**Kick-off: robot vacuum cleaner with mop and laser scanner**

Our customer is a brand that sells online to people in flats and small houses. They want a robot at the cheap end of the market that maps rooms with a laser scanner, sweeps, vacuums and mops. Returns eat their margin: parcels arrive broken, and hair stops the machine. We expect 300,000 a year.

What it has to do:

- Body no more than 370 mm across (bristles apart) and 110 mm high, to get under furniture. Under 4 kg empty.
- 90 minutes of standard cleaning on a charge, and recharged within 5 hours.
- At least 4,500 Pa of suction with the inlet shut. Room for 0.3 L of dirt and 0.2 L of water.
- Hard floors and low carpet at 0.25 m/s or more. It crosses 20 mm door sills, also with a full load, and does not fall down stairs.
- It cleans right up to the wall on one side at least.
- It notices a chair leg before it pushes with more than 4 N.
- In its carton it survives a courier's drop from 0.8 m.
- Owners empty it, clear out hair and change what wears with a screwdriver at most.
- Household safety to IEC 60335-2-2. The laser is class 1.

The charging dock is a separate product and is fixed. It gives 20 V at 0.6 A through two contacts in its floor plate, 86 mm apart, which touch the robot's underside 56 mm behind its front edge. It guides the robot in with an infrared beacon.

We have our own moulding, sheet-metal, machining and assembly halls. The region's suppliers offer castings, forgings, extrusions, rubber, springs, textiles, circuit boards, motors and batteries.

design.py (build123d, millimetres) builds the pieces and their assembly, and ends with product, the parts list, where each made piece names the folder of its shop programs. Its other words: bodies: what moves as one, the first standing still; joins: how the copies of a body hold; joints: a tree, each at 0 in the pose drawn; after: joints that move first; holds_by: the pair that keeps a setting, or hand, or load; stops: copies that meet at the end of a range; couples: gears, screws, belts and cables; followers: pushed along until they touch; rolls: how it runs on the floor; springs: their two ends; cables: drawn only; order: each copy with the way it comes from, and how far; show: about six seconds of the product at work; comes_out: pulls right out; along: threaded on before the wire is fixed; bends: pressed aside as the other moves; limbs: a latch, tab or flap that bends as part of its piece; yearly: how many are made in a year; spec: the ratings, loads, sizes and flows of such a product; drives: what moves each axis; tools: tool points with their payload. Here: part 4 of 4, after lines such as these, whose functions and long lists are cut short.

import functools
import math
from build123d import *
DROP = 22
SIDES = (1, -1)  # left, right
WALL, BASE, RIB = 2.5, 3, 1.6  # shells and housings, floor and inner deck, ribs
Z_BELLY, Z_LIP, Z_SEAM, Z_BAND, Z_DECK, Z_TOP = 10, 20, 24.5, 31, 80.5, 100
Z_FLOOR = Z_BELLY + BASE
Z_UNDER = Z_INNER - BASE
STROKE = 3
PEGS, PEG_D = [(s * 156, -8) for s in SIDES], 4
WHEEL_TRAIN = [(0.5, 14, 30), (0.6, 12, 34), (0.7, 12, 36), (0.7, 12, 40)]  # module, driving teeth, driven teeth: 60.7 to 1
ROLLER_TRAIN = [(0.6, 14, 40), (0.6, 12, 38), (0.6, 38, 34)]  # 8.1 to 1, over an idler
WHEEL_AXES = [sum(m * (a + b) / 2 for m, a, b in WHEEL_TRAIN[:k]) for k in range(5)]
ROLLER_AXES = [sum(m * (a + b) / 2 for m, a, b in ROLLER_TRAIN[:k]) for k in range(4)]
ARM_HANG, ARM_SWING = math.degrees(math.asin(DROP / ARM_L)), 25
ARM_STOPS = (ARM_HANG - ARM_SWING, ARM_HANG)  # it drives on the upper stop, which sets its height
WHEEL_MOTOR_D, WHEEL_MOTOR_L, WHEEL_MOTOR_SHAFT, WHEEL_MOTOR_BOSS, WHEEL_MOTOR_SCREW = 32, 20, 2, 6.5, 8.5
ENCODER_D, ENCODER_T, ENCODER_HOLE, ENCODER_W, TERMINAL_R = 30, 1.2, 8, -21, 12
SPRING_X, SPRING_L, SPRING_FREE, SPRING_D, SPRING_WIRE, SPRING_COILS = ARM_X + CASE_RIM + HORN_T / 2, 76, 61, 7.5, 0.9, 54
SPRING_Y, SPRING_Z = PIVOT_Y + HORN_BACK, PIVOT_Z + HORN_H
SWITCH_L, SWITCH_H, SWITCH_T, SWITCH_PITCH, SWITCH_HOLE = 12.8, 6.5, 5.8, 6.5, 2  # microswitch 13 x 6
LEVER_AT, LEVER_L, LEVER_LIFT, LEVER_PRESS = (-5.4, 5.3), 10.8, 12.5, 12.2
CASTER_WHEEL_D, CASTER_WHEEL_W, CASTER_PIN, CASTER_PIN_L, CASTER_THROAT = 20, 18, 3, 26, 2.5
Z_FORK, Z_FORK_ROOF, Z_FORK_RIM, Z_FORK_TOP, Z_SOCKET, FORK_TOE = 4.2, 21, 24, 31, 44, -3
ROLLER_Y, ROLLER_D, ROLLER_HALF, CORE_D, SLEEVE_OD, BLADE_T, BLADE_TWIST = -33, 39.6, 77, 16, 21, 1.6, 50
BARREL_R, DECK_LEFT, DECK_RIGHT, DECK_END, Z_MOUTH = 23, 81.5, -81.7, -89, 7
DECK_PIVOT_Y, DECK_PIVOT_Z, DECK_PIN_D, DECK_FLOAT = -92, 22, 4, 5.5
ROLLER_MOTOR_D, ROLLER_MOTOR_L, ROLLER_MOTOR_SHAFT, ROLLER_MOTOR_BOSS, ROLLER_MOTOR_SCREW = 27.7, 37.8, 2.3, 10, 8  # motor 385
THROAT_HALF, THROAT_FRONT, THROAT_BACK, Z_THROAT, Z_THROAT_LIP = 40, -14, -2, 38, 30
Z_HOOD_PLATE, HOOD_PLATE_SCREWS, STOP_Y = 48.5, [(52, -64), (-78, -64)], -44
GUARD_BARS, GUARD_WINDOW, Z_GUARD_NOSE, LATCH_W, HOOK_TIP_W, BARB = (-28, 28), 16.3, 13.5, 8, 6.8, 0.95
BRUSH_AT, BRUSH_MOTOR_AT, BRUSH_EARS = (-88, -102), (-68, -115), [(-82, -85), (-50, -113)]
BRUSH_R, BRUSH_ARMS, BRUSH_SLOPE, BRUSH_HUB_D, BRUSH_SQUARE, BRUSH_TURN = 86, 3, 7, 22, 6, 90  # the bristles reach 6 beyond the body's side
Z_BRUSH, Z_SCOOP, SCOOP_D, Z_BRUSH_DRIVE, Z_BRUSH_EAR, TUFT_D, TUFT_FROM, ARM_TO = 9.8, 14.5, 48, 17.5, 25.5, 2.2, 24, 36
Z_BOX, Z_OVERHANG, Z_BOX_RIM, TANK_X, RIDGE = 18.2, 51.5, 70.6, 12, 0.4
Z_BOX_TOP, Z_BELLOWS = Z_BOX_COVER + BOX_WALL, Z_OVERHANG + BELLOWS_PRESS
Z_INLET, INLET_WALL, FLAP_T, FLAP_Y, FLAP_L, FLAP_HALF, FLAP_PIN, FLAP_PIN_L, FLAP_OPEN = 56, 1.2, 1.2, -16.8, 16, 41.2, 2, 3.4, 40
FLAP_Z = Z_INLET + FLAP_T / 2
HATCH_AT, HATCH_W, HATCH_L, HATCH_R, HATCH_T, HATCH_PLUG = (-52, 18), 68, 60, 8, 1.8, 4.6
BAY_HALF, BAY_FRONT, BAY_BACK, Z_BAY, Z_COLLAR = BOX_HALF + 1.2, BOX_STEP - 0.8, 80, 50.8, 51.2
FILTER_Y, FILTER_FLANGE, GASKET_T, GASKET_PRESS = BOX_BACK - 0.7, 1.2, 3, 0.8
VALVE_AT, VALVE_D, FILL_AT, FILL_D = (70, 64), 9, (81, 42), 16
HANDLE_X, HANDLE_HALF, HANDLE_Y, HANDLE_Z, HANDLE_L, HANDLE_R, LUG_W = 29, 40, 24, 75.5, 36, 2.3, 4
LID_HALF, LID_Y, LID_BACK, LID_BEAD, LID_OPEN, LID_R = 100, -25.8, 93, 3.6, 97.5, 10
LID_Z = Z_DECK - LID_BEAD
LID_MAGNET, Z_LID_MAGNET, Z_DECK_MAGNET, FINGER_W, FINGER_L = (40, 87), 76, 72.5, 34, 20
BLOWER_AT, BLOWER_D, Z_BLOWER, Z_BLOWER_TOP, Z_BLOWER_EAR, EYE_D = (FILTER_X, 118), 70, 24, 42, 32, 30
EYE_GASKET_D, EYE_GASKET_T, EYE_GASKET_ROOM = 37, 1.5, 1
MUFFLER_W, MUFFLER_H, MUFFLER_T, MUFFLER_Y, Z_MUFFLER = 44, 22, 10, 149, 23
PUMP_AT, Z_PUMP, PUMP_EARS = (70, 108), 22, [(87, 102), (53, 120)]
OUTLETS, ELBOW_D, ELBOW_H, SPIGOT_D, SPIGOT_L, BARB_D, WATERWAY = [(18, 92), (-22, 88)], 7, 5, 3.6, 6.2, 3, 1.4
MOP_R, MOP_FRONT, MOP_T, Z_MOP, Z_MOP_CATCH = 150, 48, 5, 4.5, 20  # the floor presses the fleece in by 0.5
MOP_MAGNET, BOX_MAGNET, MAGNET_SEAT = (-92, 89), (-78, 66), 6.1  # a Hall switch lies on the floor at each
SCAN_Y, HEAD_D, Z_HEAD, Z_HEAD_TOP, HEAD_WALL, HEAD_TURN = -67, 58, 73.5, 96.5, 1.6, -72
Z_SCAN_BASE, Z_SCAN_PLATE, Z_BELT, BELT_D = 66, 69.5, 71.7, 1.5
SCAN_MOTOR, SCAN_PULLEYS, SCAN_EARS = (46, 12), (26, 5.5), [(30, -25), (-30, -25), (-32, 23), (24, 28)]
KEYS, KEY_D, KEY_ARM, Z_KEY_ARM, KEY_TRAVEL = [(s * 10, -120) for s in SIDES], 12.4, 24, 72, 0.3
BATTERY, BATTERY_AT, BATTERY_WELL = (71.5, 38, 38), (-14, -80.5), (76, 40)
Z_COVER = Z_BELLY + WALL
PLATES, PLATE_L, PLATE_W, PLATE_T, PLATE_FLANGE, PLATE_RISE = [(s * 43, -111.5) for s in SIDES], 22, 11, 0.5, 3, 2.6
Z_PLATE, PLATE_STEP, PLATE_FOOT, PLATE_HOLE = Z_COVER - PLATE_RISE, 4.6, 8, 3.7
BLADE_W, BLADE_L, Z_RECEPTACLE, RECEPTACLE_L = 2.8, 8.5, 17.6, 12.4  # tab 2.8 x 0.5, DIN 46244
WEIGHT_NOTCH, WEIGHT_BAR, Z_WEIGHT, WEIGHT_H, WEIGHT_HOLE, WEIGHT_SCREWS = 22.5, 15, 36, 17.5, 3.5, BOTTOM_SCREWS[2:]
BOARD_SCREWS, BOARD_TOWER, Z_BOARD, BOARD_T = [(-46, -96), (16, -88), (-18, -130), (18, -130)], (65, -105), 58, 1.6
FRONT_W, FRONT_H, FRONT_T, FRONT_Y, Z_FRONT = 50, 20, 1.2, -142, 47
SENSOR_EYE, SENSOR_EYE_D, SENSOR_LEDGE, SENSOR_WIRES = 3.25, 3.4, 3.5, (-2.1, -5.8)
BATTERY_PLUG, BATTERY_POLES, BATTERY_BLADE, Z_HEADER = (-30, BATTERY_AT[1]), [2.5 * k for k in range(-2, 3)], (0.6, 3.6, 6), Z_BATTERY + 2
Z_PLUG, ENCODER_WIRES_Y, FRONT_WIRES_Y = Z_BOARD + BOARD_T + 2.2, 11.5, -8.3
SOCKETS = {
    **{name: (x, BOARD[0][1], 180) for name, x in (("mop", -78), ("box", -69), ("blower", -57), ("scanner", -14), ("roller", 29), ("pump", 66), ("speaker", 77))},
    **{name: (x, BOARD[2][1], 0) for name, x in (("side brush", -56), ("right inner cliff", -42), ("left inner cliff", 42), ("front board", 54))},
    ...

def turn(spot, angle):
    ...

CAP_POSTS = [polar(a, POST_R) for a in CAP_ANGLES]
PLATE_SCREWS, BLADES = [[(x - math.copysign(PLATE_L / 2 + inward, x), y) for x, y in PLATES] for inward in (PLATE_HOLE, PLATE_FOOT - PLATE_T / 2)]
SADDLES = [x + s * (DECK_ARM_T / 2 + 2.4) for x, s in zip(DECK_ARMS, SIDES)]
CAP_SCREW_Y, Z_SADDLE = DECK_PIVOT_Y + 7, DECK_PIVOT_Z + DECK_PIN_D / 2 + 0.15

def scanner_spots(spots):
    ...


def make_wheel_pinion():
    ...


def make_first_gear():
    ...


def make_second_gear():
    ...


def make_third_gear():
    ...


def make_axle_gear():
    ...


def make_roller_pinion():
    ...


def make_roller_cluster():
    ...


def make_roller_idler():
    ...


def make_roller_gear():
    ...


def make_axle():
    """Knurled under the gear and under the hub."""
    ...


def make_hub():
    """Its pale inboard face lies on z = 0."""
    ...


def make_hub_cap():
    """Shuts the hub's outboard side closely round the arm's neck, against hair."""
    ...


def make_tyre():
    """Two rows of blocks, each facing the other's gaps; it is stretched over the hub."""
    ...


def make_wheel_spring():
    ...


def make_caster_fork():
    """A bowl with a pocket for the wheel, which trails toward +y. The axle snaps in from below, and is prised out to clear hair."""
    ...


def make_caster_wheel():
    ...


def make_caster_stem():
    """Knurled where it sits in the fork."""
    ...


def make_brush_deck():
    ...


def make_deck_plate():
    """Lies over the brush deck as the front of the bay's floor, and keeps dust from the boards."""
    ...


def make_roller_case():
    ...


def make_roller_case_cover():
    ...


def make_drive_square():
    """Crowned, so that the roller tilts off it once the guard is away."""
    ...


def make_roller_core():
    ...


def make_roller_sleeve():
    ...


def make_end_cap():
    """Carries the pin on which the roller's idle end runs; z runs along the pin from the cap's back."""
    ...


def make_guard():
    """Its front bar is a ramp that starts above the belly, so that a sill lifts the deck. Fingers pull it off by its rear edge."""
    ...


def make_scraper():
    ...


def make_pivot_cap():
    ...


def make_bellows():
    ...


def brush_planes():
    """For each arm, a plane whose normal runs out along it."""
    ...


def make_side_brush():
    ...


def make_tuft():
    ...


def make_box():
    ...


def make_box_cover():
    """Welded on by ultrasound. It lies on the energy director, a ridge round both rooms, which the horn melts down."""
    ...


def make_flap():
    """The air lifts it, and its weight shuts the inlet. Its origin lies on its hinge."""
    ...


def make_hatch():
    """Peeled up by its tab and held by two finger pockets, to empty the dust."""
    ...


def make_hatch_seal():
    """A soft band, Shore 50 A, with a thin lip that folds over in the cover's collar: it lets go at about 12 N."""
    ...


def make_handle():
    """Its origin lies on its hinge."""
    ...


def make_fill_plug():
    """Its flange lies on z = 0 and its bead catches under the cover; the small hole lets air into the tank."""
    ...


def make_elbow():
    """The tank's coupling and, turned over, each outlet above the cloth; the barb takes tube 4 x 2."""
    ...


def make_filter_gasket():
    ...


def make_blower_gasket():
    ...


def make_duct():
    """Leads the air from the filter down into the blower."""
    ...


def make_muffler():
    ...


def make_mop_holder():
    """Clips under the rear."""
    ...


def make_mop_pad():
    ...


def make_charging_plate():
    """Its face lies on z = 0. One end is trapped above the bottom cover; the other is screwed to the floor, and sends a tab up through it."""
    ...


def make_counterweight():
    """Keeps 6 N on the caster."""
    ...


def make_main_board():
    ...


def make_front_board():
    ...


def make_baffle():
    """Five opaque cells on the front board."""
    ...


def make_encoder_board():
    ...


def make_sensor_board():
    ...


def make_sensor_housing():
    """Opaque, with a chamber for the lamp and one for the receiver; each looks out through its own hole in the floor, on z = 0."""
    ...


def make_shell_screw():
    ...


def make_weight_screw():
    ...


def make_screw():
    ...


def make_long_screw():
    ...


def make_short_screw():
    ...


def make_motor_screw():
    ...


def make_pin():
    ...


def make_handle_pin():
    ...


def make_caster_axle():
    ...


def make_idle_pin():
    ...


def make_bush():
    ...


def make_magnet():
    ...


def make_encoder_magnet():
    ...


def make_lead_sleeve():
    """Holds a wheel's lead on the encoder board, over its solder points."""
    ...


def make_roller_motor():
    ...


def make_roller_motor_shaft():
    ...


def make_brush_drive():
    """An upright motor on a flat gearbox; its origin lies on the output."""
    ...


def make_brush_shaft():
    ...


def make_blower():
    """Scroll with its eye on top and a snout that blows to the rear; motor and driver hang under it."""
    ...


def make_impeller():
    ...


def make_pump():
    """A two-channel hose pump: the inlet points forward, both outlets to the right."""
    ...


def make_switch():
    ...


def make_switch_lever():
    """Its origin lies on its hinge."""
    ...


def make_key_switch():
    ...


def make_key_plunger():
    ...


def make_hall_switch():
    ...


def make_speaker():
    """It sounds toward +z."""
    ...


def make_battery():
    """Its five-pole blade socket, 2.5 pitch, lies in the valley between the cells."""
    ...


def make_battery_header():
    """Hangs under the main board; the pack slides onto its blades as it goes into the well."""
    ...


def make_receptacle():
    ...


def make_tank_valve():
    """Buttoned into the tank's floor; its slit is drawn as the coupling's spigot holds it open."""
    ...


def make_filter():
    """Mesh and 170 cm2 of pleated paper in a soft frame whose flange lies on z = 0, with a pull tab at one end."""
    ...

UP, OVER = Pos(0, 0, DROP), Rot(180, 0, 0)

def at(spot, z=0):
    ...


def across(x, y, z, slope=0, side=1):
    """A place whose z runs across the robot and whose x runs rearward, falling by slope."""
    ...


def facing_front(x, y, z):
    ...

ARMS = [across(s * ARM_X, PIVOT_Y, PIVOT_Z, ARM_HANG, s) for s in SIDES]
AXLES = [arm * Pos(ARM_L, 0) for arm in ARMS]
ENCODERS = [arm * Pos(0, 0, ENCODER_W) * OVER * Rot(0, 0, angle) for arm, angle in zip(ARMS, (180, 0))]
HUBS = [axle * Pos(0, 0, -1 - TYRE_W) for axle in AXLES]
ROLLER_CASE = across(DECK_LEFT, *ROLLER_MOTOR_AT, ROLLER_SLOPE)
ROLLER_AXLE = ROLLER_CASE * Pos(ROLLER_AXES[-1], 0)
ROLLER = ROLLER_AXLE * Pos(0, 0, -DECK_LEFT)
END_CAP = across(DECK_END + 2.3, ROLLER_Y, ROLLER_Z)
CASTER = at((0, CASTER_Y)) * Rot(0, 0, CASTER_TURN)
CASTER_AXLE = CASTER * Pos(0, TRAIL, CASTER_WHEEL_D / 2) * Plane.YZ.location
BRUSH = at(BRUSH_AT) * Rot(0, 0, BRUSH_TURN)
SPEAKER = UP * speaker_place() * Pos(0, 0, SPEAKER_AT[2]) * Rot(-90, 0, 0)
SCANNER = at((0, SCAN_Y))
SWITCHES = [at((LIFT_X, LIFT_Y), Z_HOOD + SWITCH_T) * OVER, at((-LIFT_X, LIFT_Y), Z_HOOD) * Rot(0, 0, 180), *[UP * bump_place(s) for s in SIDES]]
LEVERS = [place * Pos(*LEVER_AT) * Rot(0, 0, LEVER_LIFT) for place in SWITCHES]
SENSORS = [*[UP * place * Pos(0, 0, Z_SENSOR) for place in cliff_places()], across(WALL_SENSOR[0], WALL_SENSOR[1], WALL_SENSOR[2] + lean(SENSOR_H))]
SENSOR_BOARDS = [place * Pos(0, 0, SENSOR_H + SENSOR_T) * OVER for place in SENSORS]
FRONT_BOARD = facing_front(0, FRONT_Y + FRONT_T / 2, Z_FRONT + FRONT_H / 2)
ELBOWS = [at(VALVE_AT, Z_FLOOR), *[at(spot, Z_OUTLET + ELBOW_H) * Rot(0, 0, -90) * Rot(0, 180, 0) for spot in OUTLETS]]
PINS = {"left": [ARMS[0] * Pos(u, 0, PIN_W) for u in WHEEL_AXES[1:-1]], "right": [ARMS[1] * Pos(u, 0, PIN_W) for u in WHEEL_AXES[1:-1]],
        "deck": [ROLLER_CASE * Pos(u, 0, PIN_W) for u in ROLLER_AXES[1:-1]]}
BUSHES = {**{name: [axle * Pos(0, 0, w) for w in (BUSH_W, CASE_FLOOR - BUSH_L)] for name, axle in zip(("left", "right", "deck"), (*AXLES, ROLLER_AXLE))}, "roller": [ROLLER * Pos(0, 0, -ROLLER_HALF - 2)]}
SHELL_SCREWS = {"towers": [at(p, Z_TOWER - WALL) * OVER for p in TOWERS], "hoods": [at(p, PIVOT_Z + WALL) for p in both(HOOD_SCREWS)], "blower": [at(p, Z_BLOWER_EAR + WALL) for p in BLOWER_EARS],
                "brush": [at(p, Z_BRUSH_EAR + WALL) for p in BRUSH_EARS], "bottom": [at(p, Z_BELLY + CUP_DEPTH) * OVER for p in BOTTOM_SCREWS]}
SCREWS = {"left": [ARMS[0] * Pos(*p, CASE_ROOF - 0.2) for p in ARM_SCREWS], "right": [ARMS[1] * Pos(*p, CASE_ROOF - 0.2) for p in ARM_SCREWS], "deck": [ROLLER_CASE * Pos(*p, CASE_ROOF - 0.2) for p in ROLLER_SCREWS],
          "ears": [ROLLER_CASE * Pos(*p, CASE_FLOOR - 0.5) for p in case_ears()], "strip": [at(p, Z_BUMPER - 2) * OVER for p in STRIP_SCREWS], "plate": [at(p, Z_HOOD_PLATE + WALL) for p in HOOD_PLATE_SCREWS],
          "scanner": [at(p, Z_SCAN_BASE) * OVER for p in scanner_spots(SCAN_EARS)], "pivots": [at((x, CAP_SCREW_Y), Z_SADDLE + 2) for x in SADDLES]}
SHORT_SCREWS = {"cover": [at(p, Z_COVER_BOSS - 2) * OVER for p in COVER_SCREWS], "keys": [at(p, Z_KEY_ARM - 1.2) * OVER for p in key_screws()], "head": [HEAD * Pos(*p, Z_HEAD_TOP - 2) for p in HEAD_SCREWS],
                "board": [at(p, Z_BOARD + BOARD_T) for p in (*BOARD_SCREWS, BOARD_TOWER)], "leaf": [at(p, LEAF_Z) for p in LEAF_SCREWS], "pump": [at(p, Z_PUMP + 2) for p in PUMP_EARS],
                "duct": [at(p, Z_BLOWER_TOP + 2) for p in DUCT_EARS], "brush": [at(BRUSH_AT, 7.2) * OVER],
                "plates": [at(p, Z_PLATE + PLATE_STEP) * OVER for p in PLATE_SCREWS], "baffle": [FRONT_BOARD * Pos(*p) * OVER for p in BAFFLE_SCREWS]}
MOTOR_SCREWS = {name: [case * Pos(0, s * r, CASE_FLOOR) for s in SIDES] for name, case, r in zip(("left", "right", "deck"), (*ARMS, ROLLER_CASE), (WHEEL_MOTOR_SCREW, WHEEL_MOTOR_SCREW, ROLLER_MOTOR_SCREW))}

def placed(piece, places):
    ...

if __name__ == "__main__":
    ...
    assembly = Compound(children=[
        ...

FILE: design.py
        *placed(make_encoder_board(), ENCODERS),  # Encoder board
        *placed(make_encoder_magnet(), [arm * Pos(0, 0, ENCODER_W - 5.5) for arm in ARMS]),  # Encoder magnet
        *placed(make_lead_sleeve(), [place * Pos(0, 0, ENCODER_T) for place in ENCODERS]),  # Lead sleeve
        *placed(make_wheel_pinion(), ARMS),  # Wheel pinion
        *placed(make_first_gear(), [arm * Pos(WHEEL_AXES[1], 0) for arm in ARMS]),  # First gear
        *placed(make_second_gear(), [arm * Pos(WHEEL_AXES[2], 0) for arm in ARMS]),  # Second gear
        *placed(make_third_gear(), [arm * Pos(WHEEL_AXES[3], 0) for arm in ARMS]),  # Third gear
        *placed(make_axle_gear(), AXLES),  # Axle gear
        *placed(make_axle(), [*AXLES, ROLLER_AXLE]),  # Axle
        *placed(make_hub(), HUBS),  # Hub
        *placed(make_hub_cap(), HUBS),  # Hub cap
        *placed(make_tyre(), HUBS),  # Tyre
        *placed(make_wheel_spring(), [at((s * SPRING_X, SPRING_Y), SPRING_Z) * Rot(-90, 0, 0) for s in SIDES]),  # Wheel spring
        CASTER * make_caster_fork(),  # Caster fork-1
        CASTER * make_caster_stem(),  # Caster stem-1
        CASTER_AXLE * make_caster_wheel(),  # Caster wheel-1
        CASTER_AXLE * Pos(0, 0, -CASTER_PIN_L / 2) * make_caster_axle(),  # Caster axle-1
        UP * make_brush_deck(),  # Brush deck-1
        ROLLER_CASE * make_roller_case(),  # Roller case-1
        ROLLER_CASE * make_roller_case_cover(),  # Roller case cover-1
        ROLLER_CASE * make_roller_motor(),  # Roller motor-1
        ROLLER_CASE * make_roller_motor_shaft(),  # Roller motor shaft-1
        ROLLER_CASE * make_roller_pinion(),  # Roller pinion-1
        ROLLER_CASE * Pos(ROLLER_AXES[1], 0) * make_roller_cluster(),  # Roller cluster-1
        ROLLER_CASE * Pos(ROLLER_AXES[2], 0) * make_roller_idler(),  # Roller idler-1
        ROLLER_AXLE * make_roller_gear(),  # Roller gear-1
        ROLLER_AXLE * make_drive_square(),  # Drive square-1
        ROLLER * make_roller_core(),  # Roller core-1
        ROLLER * make_roller_sleeve(),  # Roller sleeve-1
        END_CAP * make_end_cap(),  # End cap-1
        END_CAP * make_idle_pin(),  # Idle pin-1
        UP * make_guard(),  # Guard-1
        at((0, ROLLER_Y + GUARD_WINDOW), Z_MOUTH - WALL) * make_scraper(),  # Scraper-1
        *placed(make_pivot_cap(), [at((x, CAP_SCREW_Y), Z_SADDLE) for x in SADDLES]),  # Pivot cap
        UP * make_bellows(),  # Bellows-1
        at((0, 0), Z_HOOD_PLATE) * make_deck_plate(),  # Deck plate-1
        at(BRUSH_AT) * make_brush_drive(),  # Side brush drive-1
        BRUSH * make_brush_shaft(),  # Side brush shaft-1
        BRUSH * make_side_brush(),  # Side brush-1
        *placed(make_tuft(), [BRUSH * plane.location for plane in brush_planes()]),  # Tuft
        UP * make_box(),  # Box-1
        UP * make_box_cover(),  # Box cover-1
        at((0, FLAP_Y), FLAP_Z) * make_flap(),  # Flap-1
        UP * make_hatch(),  # Hatch-1
        UP * make_hatch_seal(),  # Hatch seal-1
        at((HANDLE_X, HANDLE_Y), HANDLE_Z) * make_handle(),  # Handle-1
        *placed(make_handle_pin(), [across(HANDLE_X + s * (HANDLE_HALF - 2 * LUG_W), HANDLE_Y, HANDLE_Z, 0, s) for s in SIDES]),  # Handle pin
        at(FILL_AT, Z_BOX_TOP) * make_fill_plug(),  # Fill plug-1
        at(VALVE_AT, Z_BOX) * make_tank_valve(),  # Tank valve-1
        facing_front(0, FILTER_Y, 0) * make_filter(),  # Filter-1
        facing_front(0, FILTER_Y + FILTER_FLANGE + GASKET_T, 0) * make_filter_gasket(),  # Filter gasket-1
        UP * make_duct(),  # Duct-1
        at(BLOWER_AT, Z_BLOWER_TOP + EYE_GASKET_ROOM - EYE_GASKET_T) * make_blower_gasket(),  # Blower gasket-1
        at(BLOWER_AT) * make_blower(),  # Blower-1
        at(BLOWER_AT) * make_impeller(),  # Impeller-1
        facing_front(0, MUFFLER_Y + MUFFLER_T, Z_MUFFLER + MUFFLER_H / 2) * make_muffler(),  # Muffler-1
        at(PUMP_AT) * make_pump(),  # Pump-1
        *placed(make_elbow(), ELBOWS),  # Elbow
        UP * make_mop_holder(),  # Mop holder-1
        at((0, 0), Z_MOP - MOP_T) * make_mop_pad(),  # Mop pad-1
        at(BATTERY_AT, Z_COVER) * make_battery(),  # Battery-1
        at(BATTERY_PLUG) * make_battery_header(),  # Battery header-1
        *placed(make_charging_plate(), [at(p, Z_PLATE) * Rot(0, 0, 180 * (p[0] > 0)) for p in PLATES]),  # Charging plate
        *placed(make_receptacle(), [at(p, Z_RECEPTACLE) for p in BLADES]),  # Receptacle
        at((0, 0), Z_WEIGHT) * make_counterweight(),  # Counterweight-1
        at((0, 0), Z_BOARD) * make_main_board(),  # Main board-1
        *placed(make_key_switch(), [at(p, Z_BOARD + BOARD_T) for p in KEYS]),  # Key switch
        *placed(make_key_plunger(), [at(p, Z_BOARD + BOARD_T) for p in KEYS]),  # Key plunger
        FRONT_BOARD * make_front_board(),  # Front board-1
        FRONT_BOARD * Pos(0, 0, FRONT_T) * make_baffle(),  # Baffle-1
        *placed(make_sensor_housing(), SENSORS),  # Sensor housing
        *placed(make_sensor_board(), SENSOR_BOARDS),  # Sensor board
        *placed(make_switch(), SWITCHES),  # Switch
        *placed(make_switch_lever(), LEVERS),  # Switch lever
        *placed(make_hall_switch(), [at(p, Z_FLOOR) * Rot(0, 0, 90) for p in (MOP_MAGNET, BOX_MAGNET)]),  # Hall switch
        *placed(make_magnet(), [at(MOP_MAGNET, Z_BELLY - 3.3), at(BOX_MAGNET, Z_BOX), at(LID_MAGNET, Z_LID_MAGNET), at(LID_MAGNET, Z_DECK_MAGNET)]),  # Magnet
        SPEAKER * make_speaker(),  # Speaker-1
        *placed(make_pin(), PINS),  # Pin
        *placed(make_bush(), BUSHES),  # Bush
        *placed(make_shell_screw(), SHELL_SCREWS),  # Shell screw
        *placed(make_weight_screw(), [at(p, Z_WEIGHT + WEIGHT_H) for p in WEIGHT_SCREWS]),  # Weight screw
        *placed(make_screw(), SCREWS),  # Screw
        *placed(make_long_screw(), [at(p, Z_UNDER) * OVER for p in scanner_spots(CAP_POSTS)]),  # Long screw
        *placed(make_short_screw(), SHORT_SCREWS),  # Short screw
        *placed(make_motor_screw(), MOTOR_SCREWS),  # Motor screw
    ])


def numbered(name, table):
    """The names of the copies in each group of a table of places."""
    count = iter(range(1, 99))
    return {group: [f"{name}-{next(count)}" for _ in places] for group, places in table.items()}


def one(*names, k=1):
    return [f"{name}-{k}" for name in names]


def every(name, count):
    return [f"{name}-{k + 1}" for k in range(count)]


def point(place, *local):
    return [round(v, 3) for v in (place * Pos(*local)).position] if local else [round(v, 3) for v in place.position]


def axis_of(place):
    return [round(v, 6) for v in Plane(place).z_dir]


def hinge(name, on, place, axis=(1, 0, 0), **more):
    return {"name": name, "type": "hinge", "on": on, "moves": name, "at": point(place), "axis": list(axis), **more}


def made(material, finish, *names, **more):
    return {name: {"folder": name.lower().replace(" ", "_"), "material": material, "finish": finish, **more} for name in names}


def bought(what, material, finish, grams, **more):
    return {"bought": what, "material": material, "finish": finish, "grams": grams, **more}


def face_threads(r):
    return [{"male": False, "d": 2.5, "pitch": 0.45, "from": [0, s * r, 0], "to": [0, s * r, -3.5]} for s in SIDES]


def put(copies, way=None, travel=40, **more):
    return {"put": copies if isinstance(copies, list) else [copies], **({"from": list(way), "travel": travel} if way else {}), **more}


pin, bush, shell_screw = numbered("Pin", PINS), numbered("Bush", BUSHES), numbered("Shell screw", SHELL_SCREWS)

screw, short_screw, motor_screw = numbered("Screw", SCREWS), numbered("Short screw", SHORT_SCREWS), numbered("Motor screw", MOTOR_SCREWS)
ABOVE, BELOW, LEFT, RIGHT, AHEAD, BEHIND = (0, 0, 1), (0, 0, -1), (1, 0, 0), (-1, 0, 0), (0, -1, 0), (0, 1, 0)
HANDS = [(1, "left", LEFT, RIGHT), (2, "right", RIGHT, LEFT)]
WHEEL_GEARS = ["Wheel pinion", "First gear", "Second gear", "Third gear", "Axle gear"]
WHEEL_BODIES = ["rotor", "first gear", "second gear", "third gear", "wheel"]
ROLLER_GEARS = ["Roller pinion", "Roller cluster", "Roller idler", "Roller gear"]
ROLLER_BODIES = ["roller rotor", "roller cluster", "roller idler", "roller"]
LEVER_BODIES = ["left lift lever", "right lift lever", "left bumper lever", "right bumper lever"]
KEY_NAMES = ["clean", "home"]
WHEEL_MOTOR = "brushed DC motor 520, 12 V, 6000 rpm, stall 0.022 N m at 1.3 A, with knurled shaft and rear shaft"
ROLLER_MOTOR = "carbon-brush DC can motor, 27.7 across, 12 V, 9500 rpm, stall 0.03 N m at 3 A, with knurled shaft"
BRUSH_DRIVE = "side brush gear motor 12 V 2 W, 40:1 spur gearbox, 180 rpm, square output"
BLOWER = "brushless motor with centrifugal blower 14.4 V 32 W, 18000 rpm at full flow, 5000 Pa at 30000 rpm with the inlet shut, with constant-power driver and speed signal"
LIDAR = "360 degree triangulating laser scanner 5 V 2 W, class 1, with motor, belt, bearing and inductive link"
TACT_SWITCH = "tactile switch 6 x 6 x 7, surface mount, 1.6 N, 32 V 50 mA"
MICROSWITCH = "snap-action lever switch, subminiature, 30 V 0.1 A, trips within 1.2 mm at the lever's tip"


def arm_steps(k, hand, outboard, inboard):
    arm = hand.capitalize() + " arm"
    return [put(f"{arm}-1"), put(bush[hand][0], inboard), put(bush[hand][1], outboard), put(one("Wheel motor", "Wheel motor shaft", k=k), inboard, 50), put(motor_screw[hand], outboard),
            put(f"Encoder board-{k}", inboard), put(f"Lead sleeve-{k}", inboard), put(f"Encoder magnet-{k}", inboard), put(f"Wheel pinion-{k}", outboard), put(pin[hand], outboard),
            put(f"Axle gear-{k}", outboard), put(f"Axle-{k}", outboard),
            # The wheel is pressed on while the case is open and an anvil can back the axle's head
            {"group": f"{hand} wheel", "steps": [put(f"Hub-{k}"), put(f"Hub cap-{k}", outboard), put(f"Tyre-{k}", inboard)]}, put(f"@{hand} wheel", inboard, 50),
            *[put(f"{name}-{k}", outboard) for name in ("Second gear", "Third gear", "First gear")], put(f"{arm} cover-1", outboard), put(screw[hand], outboard)]


def on(place, *local):
    """A point of a placed piece, its height counted from the driving floor."""
    return (place * Pos(*local)).position - Vector(0, 0, DROP)


def lead(d, colour, *corners, to="chassis"):
    """A lead along straight runs, whose corners are rounded to 3.3 diameters; its end is fast to the body named."""
    corners = [Vector(c) for c in corners]
    ways = [(b - a).normalized() for a, b in zip(corners, corners[1:])]
    through = [(corners[0], ways[0])]
    for corner, before, after in zip(corners[1:], ways, ways[1:]):
        leg = 3.3 * d * math.tan(math.radians(before.get_angle(after)) / 2)
        through += [(corner - before * leg, before), (corner + after * leg, after)]
    through.append((corners[-1], ways[-1]))
    bodies = ["chassis"] * (len(through) - 2) + [to] * 2
    return {"d": d, "finish": f"{colour} rubber", "through": [[body, point(at((p.X, p.Y), p.Z)), [round(v, 4) for v in way]] for body, (p, way) in zip(bodies, through)]}


def three_wires(*corners):
    """Supply, signal and ground, side by side."""
    return [lead(0.8, colour, *[Vector(c) + Vector(w, w, w) for c in corners]) for colour, w in (("red", -0.6), ("yellow", 0), ("black", 0.6))]


def plug(name, out, aside=0):
    """A lead's end in its plug, and its first corner in front of the socket."""
    x, y, facing = SOCKETS[name]
    return [Vector(x, y, Z_PLUG) + Vector(turn((aside, -reach), facing)) for reach in (-3, out)]


def side_leads(k, hand, s):
    """Wheel, lift switch, bumper switch and both cliff sensors of one side."""
    encoder, lift, bump = [on(ENCODERS[k], 0, ENCODER_WIRES_Y + up, ENCODER_T + 2.1) for up in (17, 0)], SWITCHES[k], SWITCHES[k + 2]
    inner, outer = [on(SENSOR_BOARDS[n], *SENSOR_WIRES, 0) for n in (k, k + 2)]
    inner_plug, outer_plug = plug(f"{hand} inner cliff", 6), plug(f"{hand} outer cliff", 4)
    return [
        lead(2.6, "black", *plug(f"{hand} wheel", 12), *encoder, to=f"{hand} arm"),
        *[lead(1, colour, *plug(f"{hand} lift", 15 + w, s * w), (s * (99 + w), -72, 66), (s * (99 + w), -38.5 + w, 66), on(lift, x, -10.3 - w, SWITCH_T / 2), on(lift, x, -4.5, SWITCH_T / 2))
          for colour, w, x in (("blue", -0.6, -5.08), ("white", 0.6, 0))],
        *[lead(1, colour, *plug(f"{hand} bumper", 4, w), plug(f"{hand} bumper", 4, w)[1] - Vector(0, 0, 11 + w), on(bump, x, -10, 14 - w), on(bump, x, -10, SWITCH_T / 2), on(bump, x, -4.5, SWITCH_T / 2))
          for colour, w, x in (("green", -0.6, -5.08), ("white", 0.6, 0))],
        lead(1.4, "grey", *inner_plug, inner_plug[1] - Vector(0, 0, 23), inner + Vector(0, 0, 6), inner),
        lead(1.4, "grey", *outer_plug, outer + Vector(0, 0, Z_PLUG - outer.Z - 6), outer),
    ]


CHANNEL_X, CHANNEL_Y = 100, (-36, 86)  # between the bay and each wheel housing
POLES = (("red", 1), ("black", -1))
WALL_BOARD = on(SENSOR_BOARDS[4], *SENSOR_WIRES, -0.7)
FRONT_LEAD, Z_DOCK_WIRES = on(FRONT_BOARD, 0, FRONT_WIRES_Y, 0), Z_WEIGHT - 1.1
CABLES = [
    *side_leads(0, "left", 1), *side_leads(1, "right", -1),
    *[lead(1.3, colour, *plug("dock", 4.5, s), (88, y + s + 8, 50), (68, y + s - 2, Z_DOCK_WIRES), (30 + 20 * s, y + s - 1, Z_DOCK_WIRES), (x, y, Z_DOCK_WIRES), (x, y, Z_RECEPTACLE + RECEPTACLE_L))
      for (colour, s), (x, y) in zip(POLES, BLADES)],
    *[lead(1.3, colour, *plug("roller", 5.5, s - 1), (30 - s, -68.5, 47 + 2 * s), (33, on(ROLLER_CASE, -9 * s, 0, 0).Y, 44 + 2 * s), on(ROLLER_CASE, -9 * s, 0, 33 - DECK_LEFT), on(ROLLER_CASE, -9 * s, 0, -ROLLER_MOTOR_L - 3.5), to="deck") for colour, s in POLES],
    *[lead(1.1, colour, *plug("side brush", 4.5, s), (-56 + s, -140.5, 52), (BRUSH_MOTOR_AT[0] + 8 * s, -125, 49.3), (BRUSH_MOTOR_AT[0] + 8 * s, BRUSH_MOTOR_AT[1] - 0.5, 49.3)) for colour, s in POLES],
    *[lead(1.1, colour, *plug("pump", 9, s), (CHANNEL_X, CHANNEL_Y[0], 54 + 0.7 * s), (CHANNEL_X, CHANNEL_Y[1], 54 + 0.7 * s), (PUMP_AT[0] - 6 * s, 99, Z_PUMP + 36), (PUMP_AT[0] - 6 * s, PUMP_AT[1] - 0.5, Z_PUMP + 36)) for colour, s in POLES],
    *[lead(0.8, colour, *plug("speaker", 7, 0.5 * s), (CHANNEL_X, CHANNEL_Y[0] - 3, 57.5 + 0.6 * s), (CHANNEL_X, CHANNEL_Y[1], 57.5 + 0.6 * s), (84, 121, 49 + 0.6 * s), on(SPEAKER, 4 * s, -8, -11), on(SPEAKER, 4 * s, -8, -3.2)) for colour, s in POLES],
    lead(3, "black", *plug("blower", 13), (-CHANNEL_X, CHANNEL_Y[0], 54), (-CHANNEL_X, CHANNEL_Y[1] - 2, 54), (-88, 111, 46), (-88, 116, Z_BLOWER - 2.5), (BLOWER_AT[0] - 31, 116, Z_BLOWER - 2.5)),
    *three_wires(*plug("mop", 8), (-CHANNEL_X, CHANNEL_Y[0] - 4, 56.7), (-CHANNEL_X, CHANNEL_Y[1] - 22, 56.7), (-104, 72, 53), (-97, 84, 48), (MOP_MAGNET[0] - 3, MOP_MAGNET[1], 34), (MOP_MAGNET[0] - 3, MOP_MAGNET[1], Z_FLOOR + 3)),
    *three_wires(*plug("box", 11), (-CHANNEL_X, CHANNEL_Y[0] - 1, 59), (-CHANNEL_X, CHANNEL_Y[1] - 3, 59), (-93, 86, 55), (-91, 87, 40), (BOX_MAGNET[0], 87, 30), (BOX_MAGNET[0], 87, Z_FLOOR + 1.8), (BOX_MAGNET[0], BOX_MAGNET[1] + 2.4, Z_FLOOR + 1.8)),
    lead(1.4, "grey", *plug("wall", 18), (-102, -80, 69), (-101, -34, 73.6), (WALL_BOARD.X, -34, 73.6), WALL_BOARD + Vector(0, 0, 16), WALL_BOARD),
    # The scanner's lead lies in a loop, so that it is plugged in before the top goes on
    lead(3, "black", *plug("scanner", 14), (22, -60, 56), (22, -29, 56), (SOCKETS["scanner"][0], -29, Z_SCAN_BASE - 3), (SOCKETS["scanner"][0], SCAN_Y + 22, Z_SCAN_BASE - 3)),
    # The front board's lead runs under the main board to a socket beside the tower, where there is room for plug and finger
    lead(2, "grey", *plug("front board", 6), (53, -141, FRONT_LEAD.Z), (39, -134.6, FRONT_LEAD.Z), (0, -134.6, FRONT_LEAD.Z), FRONT_LEAD),
    # Water, not current: silicone tube 4 x 2, pushed over barbs, from the tank's coupling to the pump and from there to both outlets
    lead(4, "white", on(ELBOWS[0], 0, 10, ELBOW_H / 2), on(ELBOWS[0], 0, 14, ELBOW_H / 2), (PUMP_AT[0], PUMP_AT[1] - 21, Z_PUMP - 3), (PUMP_AT[0], PUMP_AT[1] - 17, Z_PUMP - 3)),
    lead(4, "white", *[(PUMP_AT[0] - out, PUMP_AT[1] - 7, Z_PUMP - 3) for out in (17, 22.5)], on(ELBOWS[1], 0, 15.5, ELBOW_H / 2), on(ELBOWS[1], 0, 10, ELBOW_H / 2)),
    lead(4, "white", *[(PUMP_AT[0] - out, PUMP_AT[1], Z_PUMP - 3) for out in (17, 34)], (14, 101, Z_PUMP - 3), on(ELBOWS[2], 0, 22, ELBOW_H / 2), on(ELBOWS[2], 0, 10, ELBOW_H / 2)),
]

product = {
    "name": "Robot vacuum and mop with laser scanner",
    "yearly": 300000,
    "pieces": {
        **made("ABS", "white plastic", "Top shell", "Top cover", "Lid", "Bumper", "Turret cap", "Left housing", "Right housing", "Duct", "Mop holder", "Brush deck", "Deck plate", "Handle", "Elbow"),
        **made("PC-ABS V0", "white plastic", "Chassis", "Bottom cover"),  # they shut the battery in
        **made("ABS", "#d9dce2 plastic", "Rub strip", "Hub", "Hub cap", "Guard", "Roller core", "Flap"),
        **made("PC", "black plastic", "Window"),  # a grade that passes infrared
        **made("ABS", "black plastic", "Sensor housing", "Baffle"),  # filled with carbon black, which stops it
        **made("PC", "clear", "Key", "Box", "Box cover", "Hatch"),
        **made("PC-ABS", "#fa5a32 plastic", "Scanner cover"),
        **made("PC-ABS", "#232325 plastic", "Left arm", "Right arm", "Left arm cover", "Right arm cover", "Roller case", "Roller case cover"),
        **made("acetal (POM)", "white plastic", "Wheel pinion", "Second gear", "Axle gear", "Roller pinion", "Roller idler", "Drive square", "End cap", "Pivot cap"),
        **made("PA6", "#e6dcc0 plastic", "First gear", "Third gear", "Roller cluster", "Roller gear"),
        **made("acetal (POM)", "black plastic", "Caster fork"),
        **made("PA6", "black plastic", "Caster wheel"),
        **made("PA6", "white plastic", "Side brush"),
        **made("TPE", "black rubber", "Tyre"),
        **made("TPE", "grey rubber", "Roller sleeve", "Hatch seal"),
        **made("rubber EPDM", "grey rubber", "Scraper"),
        **made("silicone", "grey rubber", "Bellows", "Fill plug"),
        **made("foam", "dark grey foam", "Filter gasket", "Blower gasket", "Muffler"),
        **made("felt", "light grey felt", "Mop pad"),
        **made("cold-heading steel C10C", "zinc steel", "Axle", "Caster stem"),
        **made("spring steel", "steel", "Wheel spring"),
        **made("stainless spring steel 301", "stainless steel", "Leaf spring", flexible=True),
        **made("brass C260", "nickel", "Charging plate"),
        **made("cast iron", "black paint", "Counterweight"),
        **made("FR4", "green", "Main board", "Front board", "Encoder board", "Sensor board"),
        "Wheel motor": bought(WHEEL_MOTOR, "steel", "zinc steel", 62, threads=face_threads(WHEEL_MOTOR_SCREW)),
        "Wheel motor shaft": bought(WHEEL_MOTOR, "steel", "steel", 1),
        "Encoder magnet": bought("ferrite encoder disc 15 x 2 x 2.5, 8 poles", "ferrite", "black", 2),
        "Lead sleeve": bought("strain relief sleeve, moulded on the wheel's lead", "PVC", "black rubber", 0.3),
        "Roller motor": bought(ROLLER_MOTOR, "steel", "zinc steel", 75, threads=face_threads(ROLLER_MOTOR_SCREW)),
        "Roller motor shaft": bought(ROLLER_MOTOR, "steel", "steel", 1.5),
        "Side brush drive": bought(BRUSH_DRIVE, "ABS", "dark grey plastic", 68),
        "Side brush shaft": bought(BRUSH_DRIVE, "acetal", "white plastic", 2),
        "Tuft": bought("tuft of nylon bristles 0.2 x 62", "nylon", "white plastic", 0.2, flexible=True),
        "Blower": bought(BLOWER, "PBT", "black plastic", 170),
        "Impeller": bought(BLOWER, "PBT", "grey plastic", 20),
        "Pump": bought("two-channel peristaltic pump 12 V 2 W, 10 mL/min, for tube 4 x 2", "acetal", "light grey plastic", 48),
        "Scanner base": bought(LIDAR, "PC", "black plastic", 108),
        "Scanner rotor": bought(LIDAR, "PC", "black plastic", 58),
        "Scanner pulley": bought(LIDAR, "acetal", "white plastic", 2),
        "Scanner belt": bought("round drive belt 1.5 mm, endless, 190 long", "polyurethane", "black rubber", 0.4, flexible=True),
        "Battery": bought("lithium-ion battery pack 4S 18650, 14.4 V 2600 mAh, 7.5 A, with protection, thermistor and blade socket", "PVC", "blue plastic", 200),
        "Battery header": bought("battery blade header, 5 poles, 2.5 pitch, 7 A a pole, through-hole", "brass", "black plastic", 1.5),
        "Receptacle": bought("push-on receptacle 2.8 x 0.5, crimped on its wire", "brass", "tin", 0.3),
        "Filter": bought("pleated filter E11 with mesh, 88 x 40 x 10.5, in a soft frame with a pull tab", "TPE", "white plastic", 14),
        "Tank valve": bought("self-closing cross-slit valve for a 9 mm hole and a 3.6 mm spigot", "silicone", "grey rubber", 0.3),
        "Speaker": bought("round voice-prompt sounder, moving coil, 8 ohm, 0.5 W", "steel", "black", 5.5),
        "Switch": bought(MICROSWITCH, "PBT", "black plastic", 0.5),
        "Switch lever": bought(MICROSWITCH, "stainless steel 301", "stainless steel", 0.1),
        "Key switch": bought(TACT_SWITCH, "PA6", "black plastic", 0.25),
        "Key plunger": bought(TACT_SWITCH, "PA6", "black plastic", 0.05),
        "Hall switch": bought("potted Hall switch 10 x 6 x 3.5, 3.3 V, open drain", "epoxy", "black plastic", 1),
        "Bush": bought("sintered bronze bush 5 x 9 x 5", "sintered bronze SINT-A50, oil-soaked", "bronze, brass-coloured", 1.4),
        "Magnet": {"bought": "MAGNET 6x3"},
        "Pin": {"bought": "ISO2338 2x12"},
        "Lid pin": bought("grooved pin ISO 8745 2 x 12, grooved over half its length", "stainless steel 303", "stainless steel", 0.3),
        "Handle pin": bought("grooved pin ISO 8745 2 x 8, grooved over half its length", "stainless steel 303", "stainless steel", 0.2),
        "Caster axle": bought("parallel pin ISO 2338 3 x 26", "stainless steel 303", "stainless steel", 1.4),
        "Idle pin": bought("grooved pin ISO 8745 5 x 14, grooved over half its length", "stainless steel 303", "stainless steel", 2.1),
        "Shell screw": {"bought": "TAPPING 2.9x9.5"},
        "Weight screw": {"bought": "TAPPING 2.9x25"},
        "Screw": {"bought": "TAPPING 2.2x9.5"},
        "Long screw": {"bought": "TAPPING 2.2x13"},
        "Short screw": {"bought": "TAPPING 2.2x6.5"},
        "Motor screw": {"bought": "ISO7045 M2.5x5"},  # with a locking patch
    },
    "bodies": {
        "chassis": ["Chassis-1"],
        **{f"{hand} arm": [*one(f"{hand.capitalize()} arm", f"{hand.capitalize()} arm cover"), *one("Wheel motor", "Encoder board", "Lead sleeve", k=k), *pin[hand], *bush[hand], *screw[hand], *motor_screw[hand]] for k, hand, *_ in HANDS},
        **{f"{hand} wheel": one("Axle gear", "Axle", "Hub", "Hub cap", "Tyre", k=k) for k, hand, *_ in HANDS},
        **{f"{hand} rotor": one("Wheel motor shaft", "Wheel pinion", "Encoder magnet", k=k) for k, hand, *_ in HANDS},
        **{f"{hand} {body}": one(gear, k=k) for k, hand, *_ in HANDS for body, gear in zip(WHEEL_BODIES[1:4], WHEEL_GEARS[1:4])},
        "caster": one("Caster fork", "Caster stem", "Caster axle"),
        "caster wheel": ["Caster wheel-1"],
        "deck": [*one("Brush deck", "Roller case", "Roller case cover", "Roller motor", "End cap", "Idle pin", "Guard", "Scraper", "Bellows"), *pin["deck"], *bush["deck"], *screw["deck"], *screw["ears"], *motor_screw["deck"]],
        "roller": [*one("Roller gear", "Drive square", "Roller core", "Roller sleeve"), "Axle-3", *bush["roller"]],
        "roller rotor": one("Roller motor shaft", "Roller pinion"),
        "roller cluster": ["Roller cluster-1"],
        "roller idler": ["Roller idler-1"],
        "side brush": [*one("Side brush shaft", "Side brush"), *every("Tuft", BRUSH_ARMS), *short_screw["brush"]],
        "scanner": [*one("Scanner rotor", "Scanner cover"), *short_screw["head"]],
        "scanner pulley": ["Scanner pulley-1"],
        "blower": ["Impeller-1"],
        "bumper": [*one("Bumper", "Window", "Rub strip"), *screw["strip"]],
        "lid": ["Lid-1", "Magnet-3", *every("Lid pin", 2)],
        "box": [*one("Box", "Box cover", "Fill plug", "Tank valve", "Filter", "Filter gasket"), "Magnet-2"],
        "flap": ["Flap-1"],
        "hatch": one("Hatch", "Hatch seal"),
        "handle": ["Handle-1", *every("Handle pin", 2)],
        **{body: [f"Switch lever-{k + 1}"] for k, body in enumerate(LEVER_BODIES)},
        **{f"{name} plunger": [f"Key plunger-{k + 1}"] for k, name in enumerate(KEY_NAMES)},
    },
    "joins": [
        # Shafts, axles and stem are knurled, and hinge pins grooved; gear pins and bushes are also trapped by their neighbours, and switches by ribs of the top shell
        *[[a, b, "press"] for k, hand, *_ in HANDS for a, b in [
            *[(c, f"{hand.capitalize()} arm-1") for c in pin[hand] + bush[hand]], (pin[hand][-1], f"{hand.capitalize()} arm cover-1"),
            one("Wheel pinion", "Wheel motor shaft", k=k), one("Axle gear", "Axle", k=k), one("Hub", "Axle", k=k), one("Tyre", "Hub", k=k),
            (f"Switch-{k}", f"{hand.capitalize()} housing-1"), (f"Switch-{k + 2}", "Chassis-1")]],
        *[[c, "Roller case-1", "press"] for c in pin["deck"] + bush["deck"]],
        [pin["deck"][-1], "Roller case cover-1", "press"],
        *[[c, "Lid-1", "press"] for c in every("Lid pin", 2)],
        *[[c, "Handle-1", "press"] for c in every("Handle pin", 2)],
        *[[*one(a, b), "press"] for a, b in (("Roller pinion", "Roller motor shaft"), ("Idle pin", "End cap"), ("Caster stem", "Caster fork"), ("Bellows", "Brush deck"), ("Tank valve", "Box"))],
        ["Roller gear-1", "Axle-3", "press"], ["Drive square-1", "Axle-3", "press"], [bush["roller"][0], "Roller core-1", "press"],
        ["Fill plug-1", "Box cover-1", "press"], ["Filter-1", "Box-1", "press"],  # both are soft, and are pulled out by hand
        ["Roller sleeve-1", "Roller core-1", "overmould"], ["Hatch seal-1", "Hatch-1", "overmould"], *[["Side brush-1", c, "overmould"] for c in every("Tuft", BRUSH_ARMS)],
        *[[c, "Chassis-1", "press"] for c in every("Sensor housing", 4)], *[[*one("Receptacle", "Charging plate", k=k), "press"] for k in (1, 2)],
        ["Caster axle-1", "Caster fork-1", "snap"],
        ["Guard-1", "Brush deck-1", "snap"], ["Mop holder-1", "Chassis-1", "snap"],  # each hook catches 0.7 deep on a ramp, holds about 4 N, and lets go to a hand
        ["Box cover-1", "Box-1", "weld"],
        *[[*one(a, b, k=k), "glue"] for k in (1, 2) for a, b in (("Encoder magnet", "Wheel motor shaft"), ("Lead sleeve", "Encoder board"), ("Hub cap", "Hub"))],
        *[[*one("Sensor board", "Sensor housing", k=k + 1), "glue"] for k in range(5)],
        *[[c, "Chassis-1", "glue"] for c in ("Sensor housing-5", *every("Elbow", 3), *every("Hall switch", 2), "Speaker-1")],
        *[[*one(a, b), "glue"] for a, b in (("Window", "Bumper"), ("Scraper", "Guard"), ("Filter gasket", "Filter"), ("Blower gasket", "Duct"))],
        *[[c, holder, "glue"] for c, holder in zip(every("Magnet", 4), one("Mop holder", "Box", "Lid", "Top shell"))],
        ["Mop pad-1", "Mop holder-1", "glue"],  # by self-adhesive hook tape
        *[[*one("Encoder board", "Wheel motor", k=k), "solder"] for k in (1, 2)],
        *[[c, "Main board-1", "solder"] for c in (*every("Key switch", 2), "Battery header-1")],
    ],
    "joints": [
        *[hinge(f"{hand} arm", "chassis", ARMS[k - 1], range=list(ARM_STOPS), lifted=True) for k, hand, *_ in HANDS],  # 13 N of weight hold it on its upper stop; its spring presses the wheel into a hollow with 10 N
        *[hinge(f"{hand} {body}", f"{hand} arm", ARMS[k - 1] * Pos(u, 0)) for k, hand, *_ in HANDS for body, u in zip(WHEEL_BODIES, WHEEL_AXES)],
        hinge("caster", "chassis", CASTER * Pos(0, 0, Z_FORK_TOP), ABOVE),
        hinge("caster wheel", "caster", CASTER_AXLE, axis_of(CASTER_AXLE)),
        hinge("deck", "chassis", at((0, DECK_PIVOT_Y), DECK_PIVOT_Z), range=[0, DECK_FLOAT], holds_by="load"),  # it floats on the floor
        *[hinge(body, "deck", ROLLER_CASE * Pos(u, 0)) for body, u in zip(ROLLER_BODIES, ROLLER_AXES)],
        hinge("side brush", "chassis", at(BRUSH_AT, Z_BRUSH_DRIVE), ABOVE),
        hinge("scanner", "chassis", SCANNER * Pos(0, 0, Z_BELT), ABOVE),
        hinge("scanner pulley", "chassis", SCANNER * Pos(*SCAN_MOTOR, Z_BELT), ABOVE),
        hinge("blower", "chassis", at(BLOWER_AT, Z_BLOWER), ABOVE),
        # The bumper also gives by half its stroke to either side
        {"name": "bumper", "type": "slide", "on": "chassis", "moves": "bumper", "at": point(at((0, PEGS[0][1]), Z_SEAM)), "axis": list(BEHIND), "range": [0, STROKE]},
        hinge("lid", "chassis", at((0, LID_Y), LID_Z), range=[0, LID_OPEN], holds_by="hand"),  # two magnets keep it shut, and open it leans past its centre
        {"name": "box", "type": "slide", "on": "chassis", "moves": "box", "at": point(at((0, HANDLE_Y), Z_BAY)), "axis": list(ABOVE), "range": [0, 70], "comes_out": True, "holds_by": "hand", "after": {"lid": LID_OPEN}},
        {"name": "hatch", "type": "slide", "on": "box", "moves": "hatch", "at": point(at(HATCH_AT, Z_BOX_TOP)), "axis": list(ABOVE), "range": [0, 20], "comes_out": True,
         "holds_by": "hand", "after": {"lid": LID_OPEN}},  # while it is shut its seal grips it
        hinge("flap", "box", at((0, FLAP_Y), FLAP_Z), range=[0, FLAP_OPEN], holds_by="load"),
        hinge("handle", "box", at((HANDLE_X, HANDLE_Y), HANDLE_Z), range=[0, 180], after={"lid": LID_OPEN}),
        *[hinge(body, "chassis", place * Pos(0, 0, SWITCH_T / 2), [-v for v in axis_of(place)], range=[0, LEVER_PRESS]) for body, place in zip(LEVER_BODIES, LEVERS)],
        *[{"name": f"{name} plunger", "type": "slide", "on": "chassis", "moves": f"{name} plunger", "at": point(at(p, Z_BOARD + BOARD_T + 3)), "axis": list(BELOW), "range": [0, KEY_TRAVEL]} for name, p in zip(KEY_NAMES, KEYS)],
    ],
    "limbs": [{"name": f"{name} key", "of": f"Key-{k + 1}", "box": [[-KEY_D, -KEY_D, Z_BOARD], [KEY_ARM - 4, KEY_D, Z_DECK + 1]], "at": point(at(KEYS[k], Z_KEY_ARM - 0.6), s * (KEY_ARM - 4), 0, 0),
               "axis": [0, -s, 0], "range": [0, 2.25]} for k, (name, s) in enumerate(zip(KEY_NAMES, SIDES))],
    "stops": [
        *[{"joint": f"{hand} arm", "at": angle, "between": one(f"{hand.capitalize()} arm cover", f"{hand.capitalize()} housing")} for k, hand, *_ in HANDS for angle in ARM_STOPS],
        {"joint": "deck", "at": 0, "between": one("Brush deck", "Chassis")}, {"joint": "deck", "at": DECK_FLOAT, "between": one("Brush deck", "Deck plate")},
        *[{"joint": "bumper", "at": travel, "between": one("Rub strip", "Chassis")} for travel in (0, STROKE)],
        {"joint": "lid", "at": 0, "between": one("Lid", "Top shell")}, {"joint": "lid", "at": LID_OPEN, "between": one("Lid", "Turret cap")},
        {"joint": "box", "at": 0, "between": one("Box", "Chassis")}, {"joint": "hatch", "at": 0, "between": one("Hatch", "Box cover")},
        {"joint": "flap", "at": 0, "between": one("Flap", "Box")}, {"joint": "flap", "at": FLAP_OPEN, "between": one("Flap", "Box cover")},
        *[{"joint": "handle", "at": angle, "between": one("Handle", "Box cover")} for angle in (0, 180)],
    ],
    "couples": [
        *[{"follows": f"{hand} {WHEEL_BODIES[i]}", "drive": f"{hand} {WHEEL_BODIES[i + 1]}", "ratio": -WHEEL_TRAIN[i][2] / WHEEL_TRAIN[i][1], "between": one(*WHEEL_GEARS[i:i + 2], k=k)} for k, hand, *_ in HANDS for i in (3, 2, 1, 0)],
        *[{"follows": ROLLER_BODIES[i], "drive": ROLLER_BODIES[i + 1], "ratio": -ROLLER_TRAIN[i][2] / ROLLER_TRAIN[i][1], "between": one(*ROLLER_GEARS[i:i + 2])} for i in (2, 1, 0)],
        {"follows": "scanner pulley", "drive": "scanner", "between": one("Scanner pulley", "Scanner rotor"), "belt": "Scanner belt-1"},
    ],
    "followers": [
        *[{"joint": body, "between": [f"Switch lever-{k + 1}", by], "toward": -1} for k, (body, by) in enumerate(zip(LEVER_BODIES, one("Left arm", "Right arm", "Bumper", "Bumper")))],
        *[{"joint": f"{name} plunger", "between": [f"Key plunger-{k + 1}", f"{name} key"], "toward": -1} for k, name in enumerate(KEY_NAMES)],
    ],
    "bends": [["Leaf spring-1", "Bumper-1"], ["Bellows-1", "Box-1"], *[[tuft, other] for tuft in every("Tuft", BRUSH_ARMS) for other in ("Roller sleeve-1", "Tyre-2", "Hub-2", "Hub cap-2", "Caster wheel-1")]],
    "springs": [{"copy": f"Wheel spring-{k}", "from": [f"{hand} arm", point(at((out[0] * SPRING_X, SPRING_Y), SPRING_Z))], "to": ["chassis", point(at((out[0] * SPRING_X, SPRING_Y + SPRING_L), SPRING_Z))]} for k, hand, out, _ in HANDS],
    "drives": [
        *[{"joint": f"{hand} wheel", "by": one("Wheel motor", "Wheel motor shaft", k=k), "rated": 0.15, "peak": 0.6, "speed": 490, "brake": False} for k, hand, *_ in HANDS],
        {"joint": "roller", "by": one("Roller motor", "Roller motor shaft"), "rated": 0.05, "peak": 0.12, "speed": 6000, "brake": False},
        {"joint": "side brush", "by": one("Side brush drive", "Side brush shaft"), "rated": 0.03, "peak": 0.1, "speed": 1080, "brake": False},
        {"joint": "scanner", "by": one("Scanner base", "Scanner pulley"), "rated": 0.003, "peak": 0.008, "speed": 1800, "brake": False},
        {"joint": "blower", "by": one("Blower", "Impeller"), "rated": 0.012, "peak": 0.02, "speed": 108000, "brake": False},
    ],
    "tools": [{"on": "Box-1", "at": point(at((50, 42), 45)), "payload_kg": 0.4}],  # water and dirt
    "rolls": {"along": list(AHEAD), "wheels": [["left wheel", "Tyre-1"], ["right wheel", "Tyre-2"]]},
    #   The clean key closes the switch and the controller holds it; let go, the pack gives 0.04 mA. 5 V 1 A and 3.3 V 0.8 A come from two step-down converters, fed by VBAT or by the dock.
    #   The dock's 20 V 0.6 A comes through both plates to a stand-alone charger (0.65 A, 16.8 V, thermistor), which also wakes a flat pack. Every lead is plugged into the main board.
    # Each wheel motor: an H-bridge on VBAT, limited to 0.85 A, which spares the teeth; one six-core lead carries motor and encoder (3.3 V, two counter inputs). The bridge brakes by shorting the motor.
    # Roller motor: an H-bridge limited to 1.8 A, red and black wires. Side brush and pump motors: low-side FETs on VBAT, 0.3 A each, red and black wires. The controller reads all five motors' shunts.
    # Blower: VBAT 2.2 A, PWM and speed signal in a four-core lead. Scanner: 5 V, data and its motor's FET in a five-core lead. Speaker: class D amplifier on 5 V, two wires.
    # Four cliff sensors and the wall sensor: pulsed 3.3 V and an analogue input each, three-core leads. Front board: dock receivers and the pulsed proximity pair, seven-core lead.
    # Lift and bumper switches: two wires each to an input. Hall switches of box and mop: 3.3 V, three wires and a plug each.
    # Stop: a key, a lifted wheel, a cliff, a motor that stays at its limit for a second or the watchdog drops the line RUN, which is the bridges' current reference, and all PWM outputs.
    "cables": CABLES,
    "order": [
        put("Chassis-1"),
        *[step for k in range(1, 6) for step in ({"group": f"sensor {k}", "steps": [put(f"Sensor housing-{k}"), put(f"Sensor board-{k}", axis_of(SENSORS[k - 1]), 20)]}, put(f"@sensor {k}", ABOVE, 60))],
        put(every("Hall switch", 2), ABOVE, 60), put(every("Elbow", 3), ABOVE, 60),
        *[put(one("Switch", "Switch lever", k=k), ABOVE) for k in (3, 4)],
        put("Leaf spring-1", ABOVE), put(short_screw["leaf"], ABOVE),
        put(every("Charging plate", 2), BELOW), put(short_screw["plates"], BELOW), put(every("Receptacle", 2), ABOVE, 50),
        {"group": "caster wheel", "steps": [put("Caster wheel-1"), put("Caster axle-1", axis_of(CASTER_AXLE))]},
        {"group": "caster", "steps": [put("Caster fork-1"), put("@caster wheel", BELOW)]}, put("@caster", BELOW), put("Caster stem-1", ABOVE),
        {"group": "roller", "steps": [put("Roller core-1"), put("Roller sleeve-1", in_place="poured"), put(bush["roller"], RIGHT),
                                      {"group": "end cap", "steps": [put("End cap-1"), put("Idle pin-1", LEFT)]}, put("@end cap", RIGHT)]},
        {"group": "roller drive", "steps": [put("Roller case-1"), put(bush["deck"][0], RIGHT), put(bush["deck"][1], LEFT), put(one("Roller motor", "Roller motor shaft"), RIGHT), put(motor_screw["deck"], LEFT), put("Roller pinion-1", LEFT),
                                            put(pin["deck"], LEFT), put("Roller gear-1", LEFT), put("Axle-3", LEFT), put("Drive square-1", RIGHT),
                                            *[put(c, LEFT) for c in ("Roller idler-1", "Roller cluster-1", "Roller case cover-1")], put(screw["deck"], LEFT)]},
        {"group": "deck", "steps": [put("Brush deck-1"), put("@roller", BELOW, 50), put("@roller drive", LEFT, 60), put(screw["ears"], LEFT), put("Bellows-1", ABOVE)]},
        put("@deck", ABOVE, 70), put(every("Pivot cap", 2), ABOVE, 50), put(screw["pivots"], ABOVE, 50), put("Deck plate-1", ABOVE), put(screw["plate"], ABOVE),
        put(one("Side brush drive", "Side brush shaft"), ABOVE, 60), put(shell_screw["brush"], ABOVE, 50),
        *[step for k, hand, outboard, inboard in HANDS for step in ({"group": f"{hand} drive", "steps": arm_steps(k, hand, outboard, inboard)}, put(f"@{hand} drive", ABOVE, 90), put(f"{hand.capitalize()} housing-1", ABOVE, 50))],
        put(shell_screw["hoods"], ABOVE, 50), *[put(one("Switch", "Switch lever", k=k), ABOVE) for k in (1, 2)], put(every("Wheel spring", 2), ABOVE),
        put("Pump-1", ABOVE, 60), put(short_screw["pump"], ABOVE, 60), put(one("Blower", "Impeller"), ABOVE, 60), put(shell_screw["blower"], ABOVE),
        {"group": "duct", "steps": [put("Duct-1"), put("Blower gasket-1", BELOW)]}, put("@duct", ABOVE), put(short_screw["duct"], ABOVE),
        put("Muffler-1", ABOVE), put("Speaker-1", ABOVE, 50),
        put("Counterweight-1", ABOVE), put(every("Weight screw", 2), ABOVE, 50),
        {"group": "front board", "steps": [put("Front board-1"), put("Baffle-1", AHEAD), put(short_screw["baffle"], BEHIND)]}, put("@front board", ABOVE),
        {"group": "board", "steps": [put("Main board-1"), put("Battery header-1", BELOW, 20), *[put(one("Key switch", "Key plunger", k=k), ABOVE, 20) for k in (1, 2)]]}, put("@board", ABOVE), put(short_screw["board"], ABOVE),
        {"group": "hatch", "steps": [put("Hatch-1"), put("Hatch seal-1", in_place="poured")]},
        {"group": "box", "steps": [put("Box-1"), put("Tank valve-1", BELOW), put("Magnet-2", BELOW), put("Flap-1", ABOVE), put("Box cover-1", ABOVE), put("Handle-1", ABOVE), put("Handle pin-1", LEFT, 60), put("Handle pin-2", RIGHT, 60),
                                   put("Fill plug-1", ABOVE), put("Filter-1", BEHIND), put("Filter gasket-1", BEHIND)]},
        put("@box", ABOVE, 70), put("@hatch", ABOVE),
        {"group": "lid", "steps": [put("Lid-1"), put("Lid pin-1", LEFT), put("Lid pin-2", RIGHT), put("Magnet-3", BELOW)]},
        # The scanner comes with its endless belt stretched over the pulleys
        {"group": "scanner", "steps": [put(one("Scanner base", "Scanner rotor", "Scanner pulley")), put("Scanner belt-1", in_place="wound"), put("Scanner cover-1", ABOVE), put(short_screw["head"], ABOVE)]},
        {"group": "top", "steps": [put("Top shell-1"), put("Magnet-4", ABOVE), put("@lid", ABOVE), put("Top cover-1", ABOVE), put(short_screw["cover"], BELOW, 60), put("Turret cap-1", ABOVE), put(every("Long screw", len(CAP_POSTS)), BELOW, 60),
                                   put("@scanner", BELOW, 80), put(screw["scanner"], BELOW, 60), put(every("Key", 2), BELOW, 60), put(short_screw["keys"], BELOW, 60)]},
        put("@top", ABOVE, 70), put(shell_screw["towers"], BELOW, 70),
        {"group": "bumper", "steps": [put("Bumper-1"), put("Window-1", BEHIND, 170)]}, put("@bumper", AHEAD, 180), put("Rub strip-1", BELOW), put(screw["strip"], BELOW),
        put("Battery-1", BELOW, 60), put("Bottom cover-1", BELOW), put(shell_screw["bottom"], BELOW),
        {"group": "guard", "steps": [put("Guard-1"), put("Scraper-1", BELOW)]}, put("@guard", BELOW),
        {"group": "side brush", "steps": [put("Side brush-1"), put(every("Tuft", BRUSH_ARMS), in_place="poured")]}, put("@side brush", BELOW), put(short_screw["brush"], BELOW),
        {"group": "mop", "steps": [put("Mop holder-1"), put("Magnet-1", ABOVE), put("Mop pad-1", BELOW)]}, put("@mop", BELOW),
    ],
    "show": [
        {"move": {"roll": 300, "flap": FLAP_OPEN, "scanner": 1080, "roller": 1440, "side brush": 720, "blower": 3600}, "seconds": 1.6, "steady": True},
        {"move": {"roll": 330, "bumper": STROKE, "scanner": 1260, "roller": 1680, "side brush": 840, "blower": 4200}, "seconds": 0.3},
        {"move": {"roll": 180, "bumper": 0, "caster": 180, "caster wheel": 720, "scanner": 1800, "roller": 2400, "side brush": 1200, "blower": 6000}, "seconds": 0.9},
        {"move": {"roll": 260, "left arm": ARM_HANG, "deck": DECK_FLOAT, "caster": 0, "scanner": 2160, "roller": 2880, "side brush": 1440, "blower": 7200}, "seconds": 0.6},
        {"move": {"roll": 340, "left arm": 0, "right arm": ARM_HANG, "deck": 0, "scanner": 2520, "roller": 3360, "side brush": 1680, "blower": 8400}, "seconds": 0.6},
        {"move": {"right arm": 0, "flap": 0, "lid": LID_OPEN}, "seconds": 0.8},
        {"move": {"handle": 90}, "seconds": 0.4},
        {"move": {"box": 70}, "seconds": 0.8},
    ],
    "spec": {"size": [335, 335, None], "grams": 3440, "volts": 14.4, "watts": 55, "run_hours": 1.5,  # 55 W at full suction; the run time is that of the standard mode, 25 W
             "flows": [{"of": "air", "in": point(at((0, (THROAT_FRONT + THROAT_BACK) / 2), Z_THROAT - 3)), "out": point(at((0, MUFFLER_Y - 3), Z_BLOWER_EAR)), "open": {"flap": FLAP_OPEN}, "bore": 8}]},
}
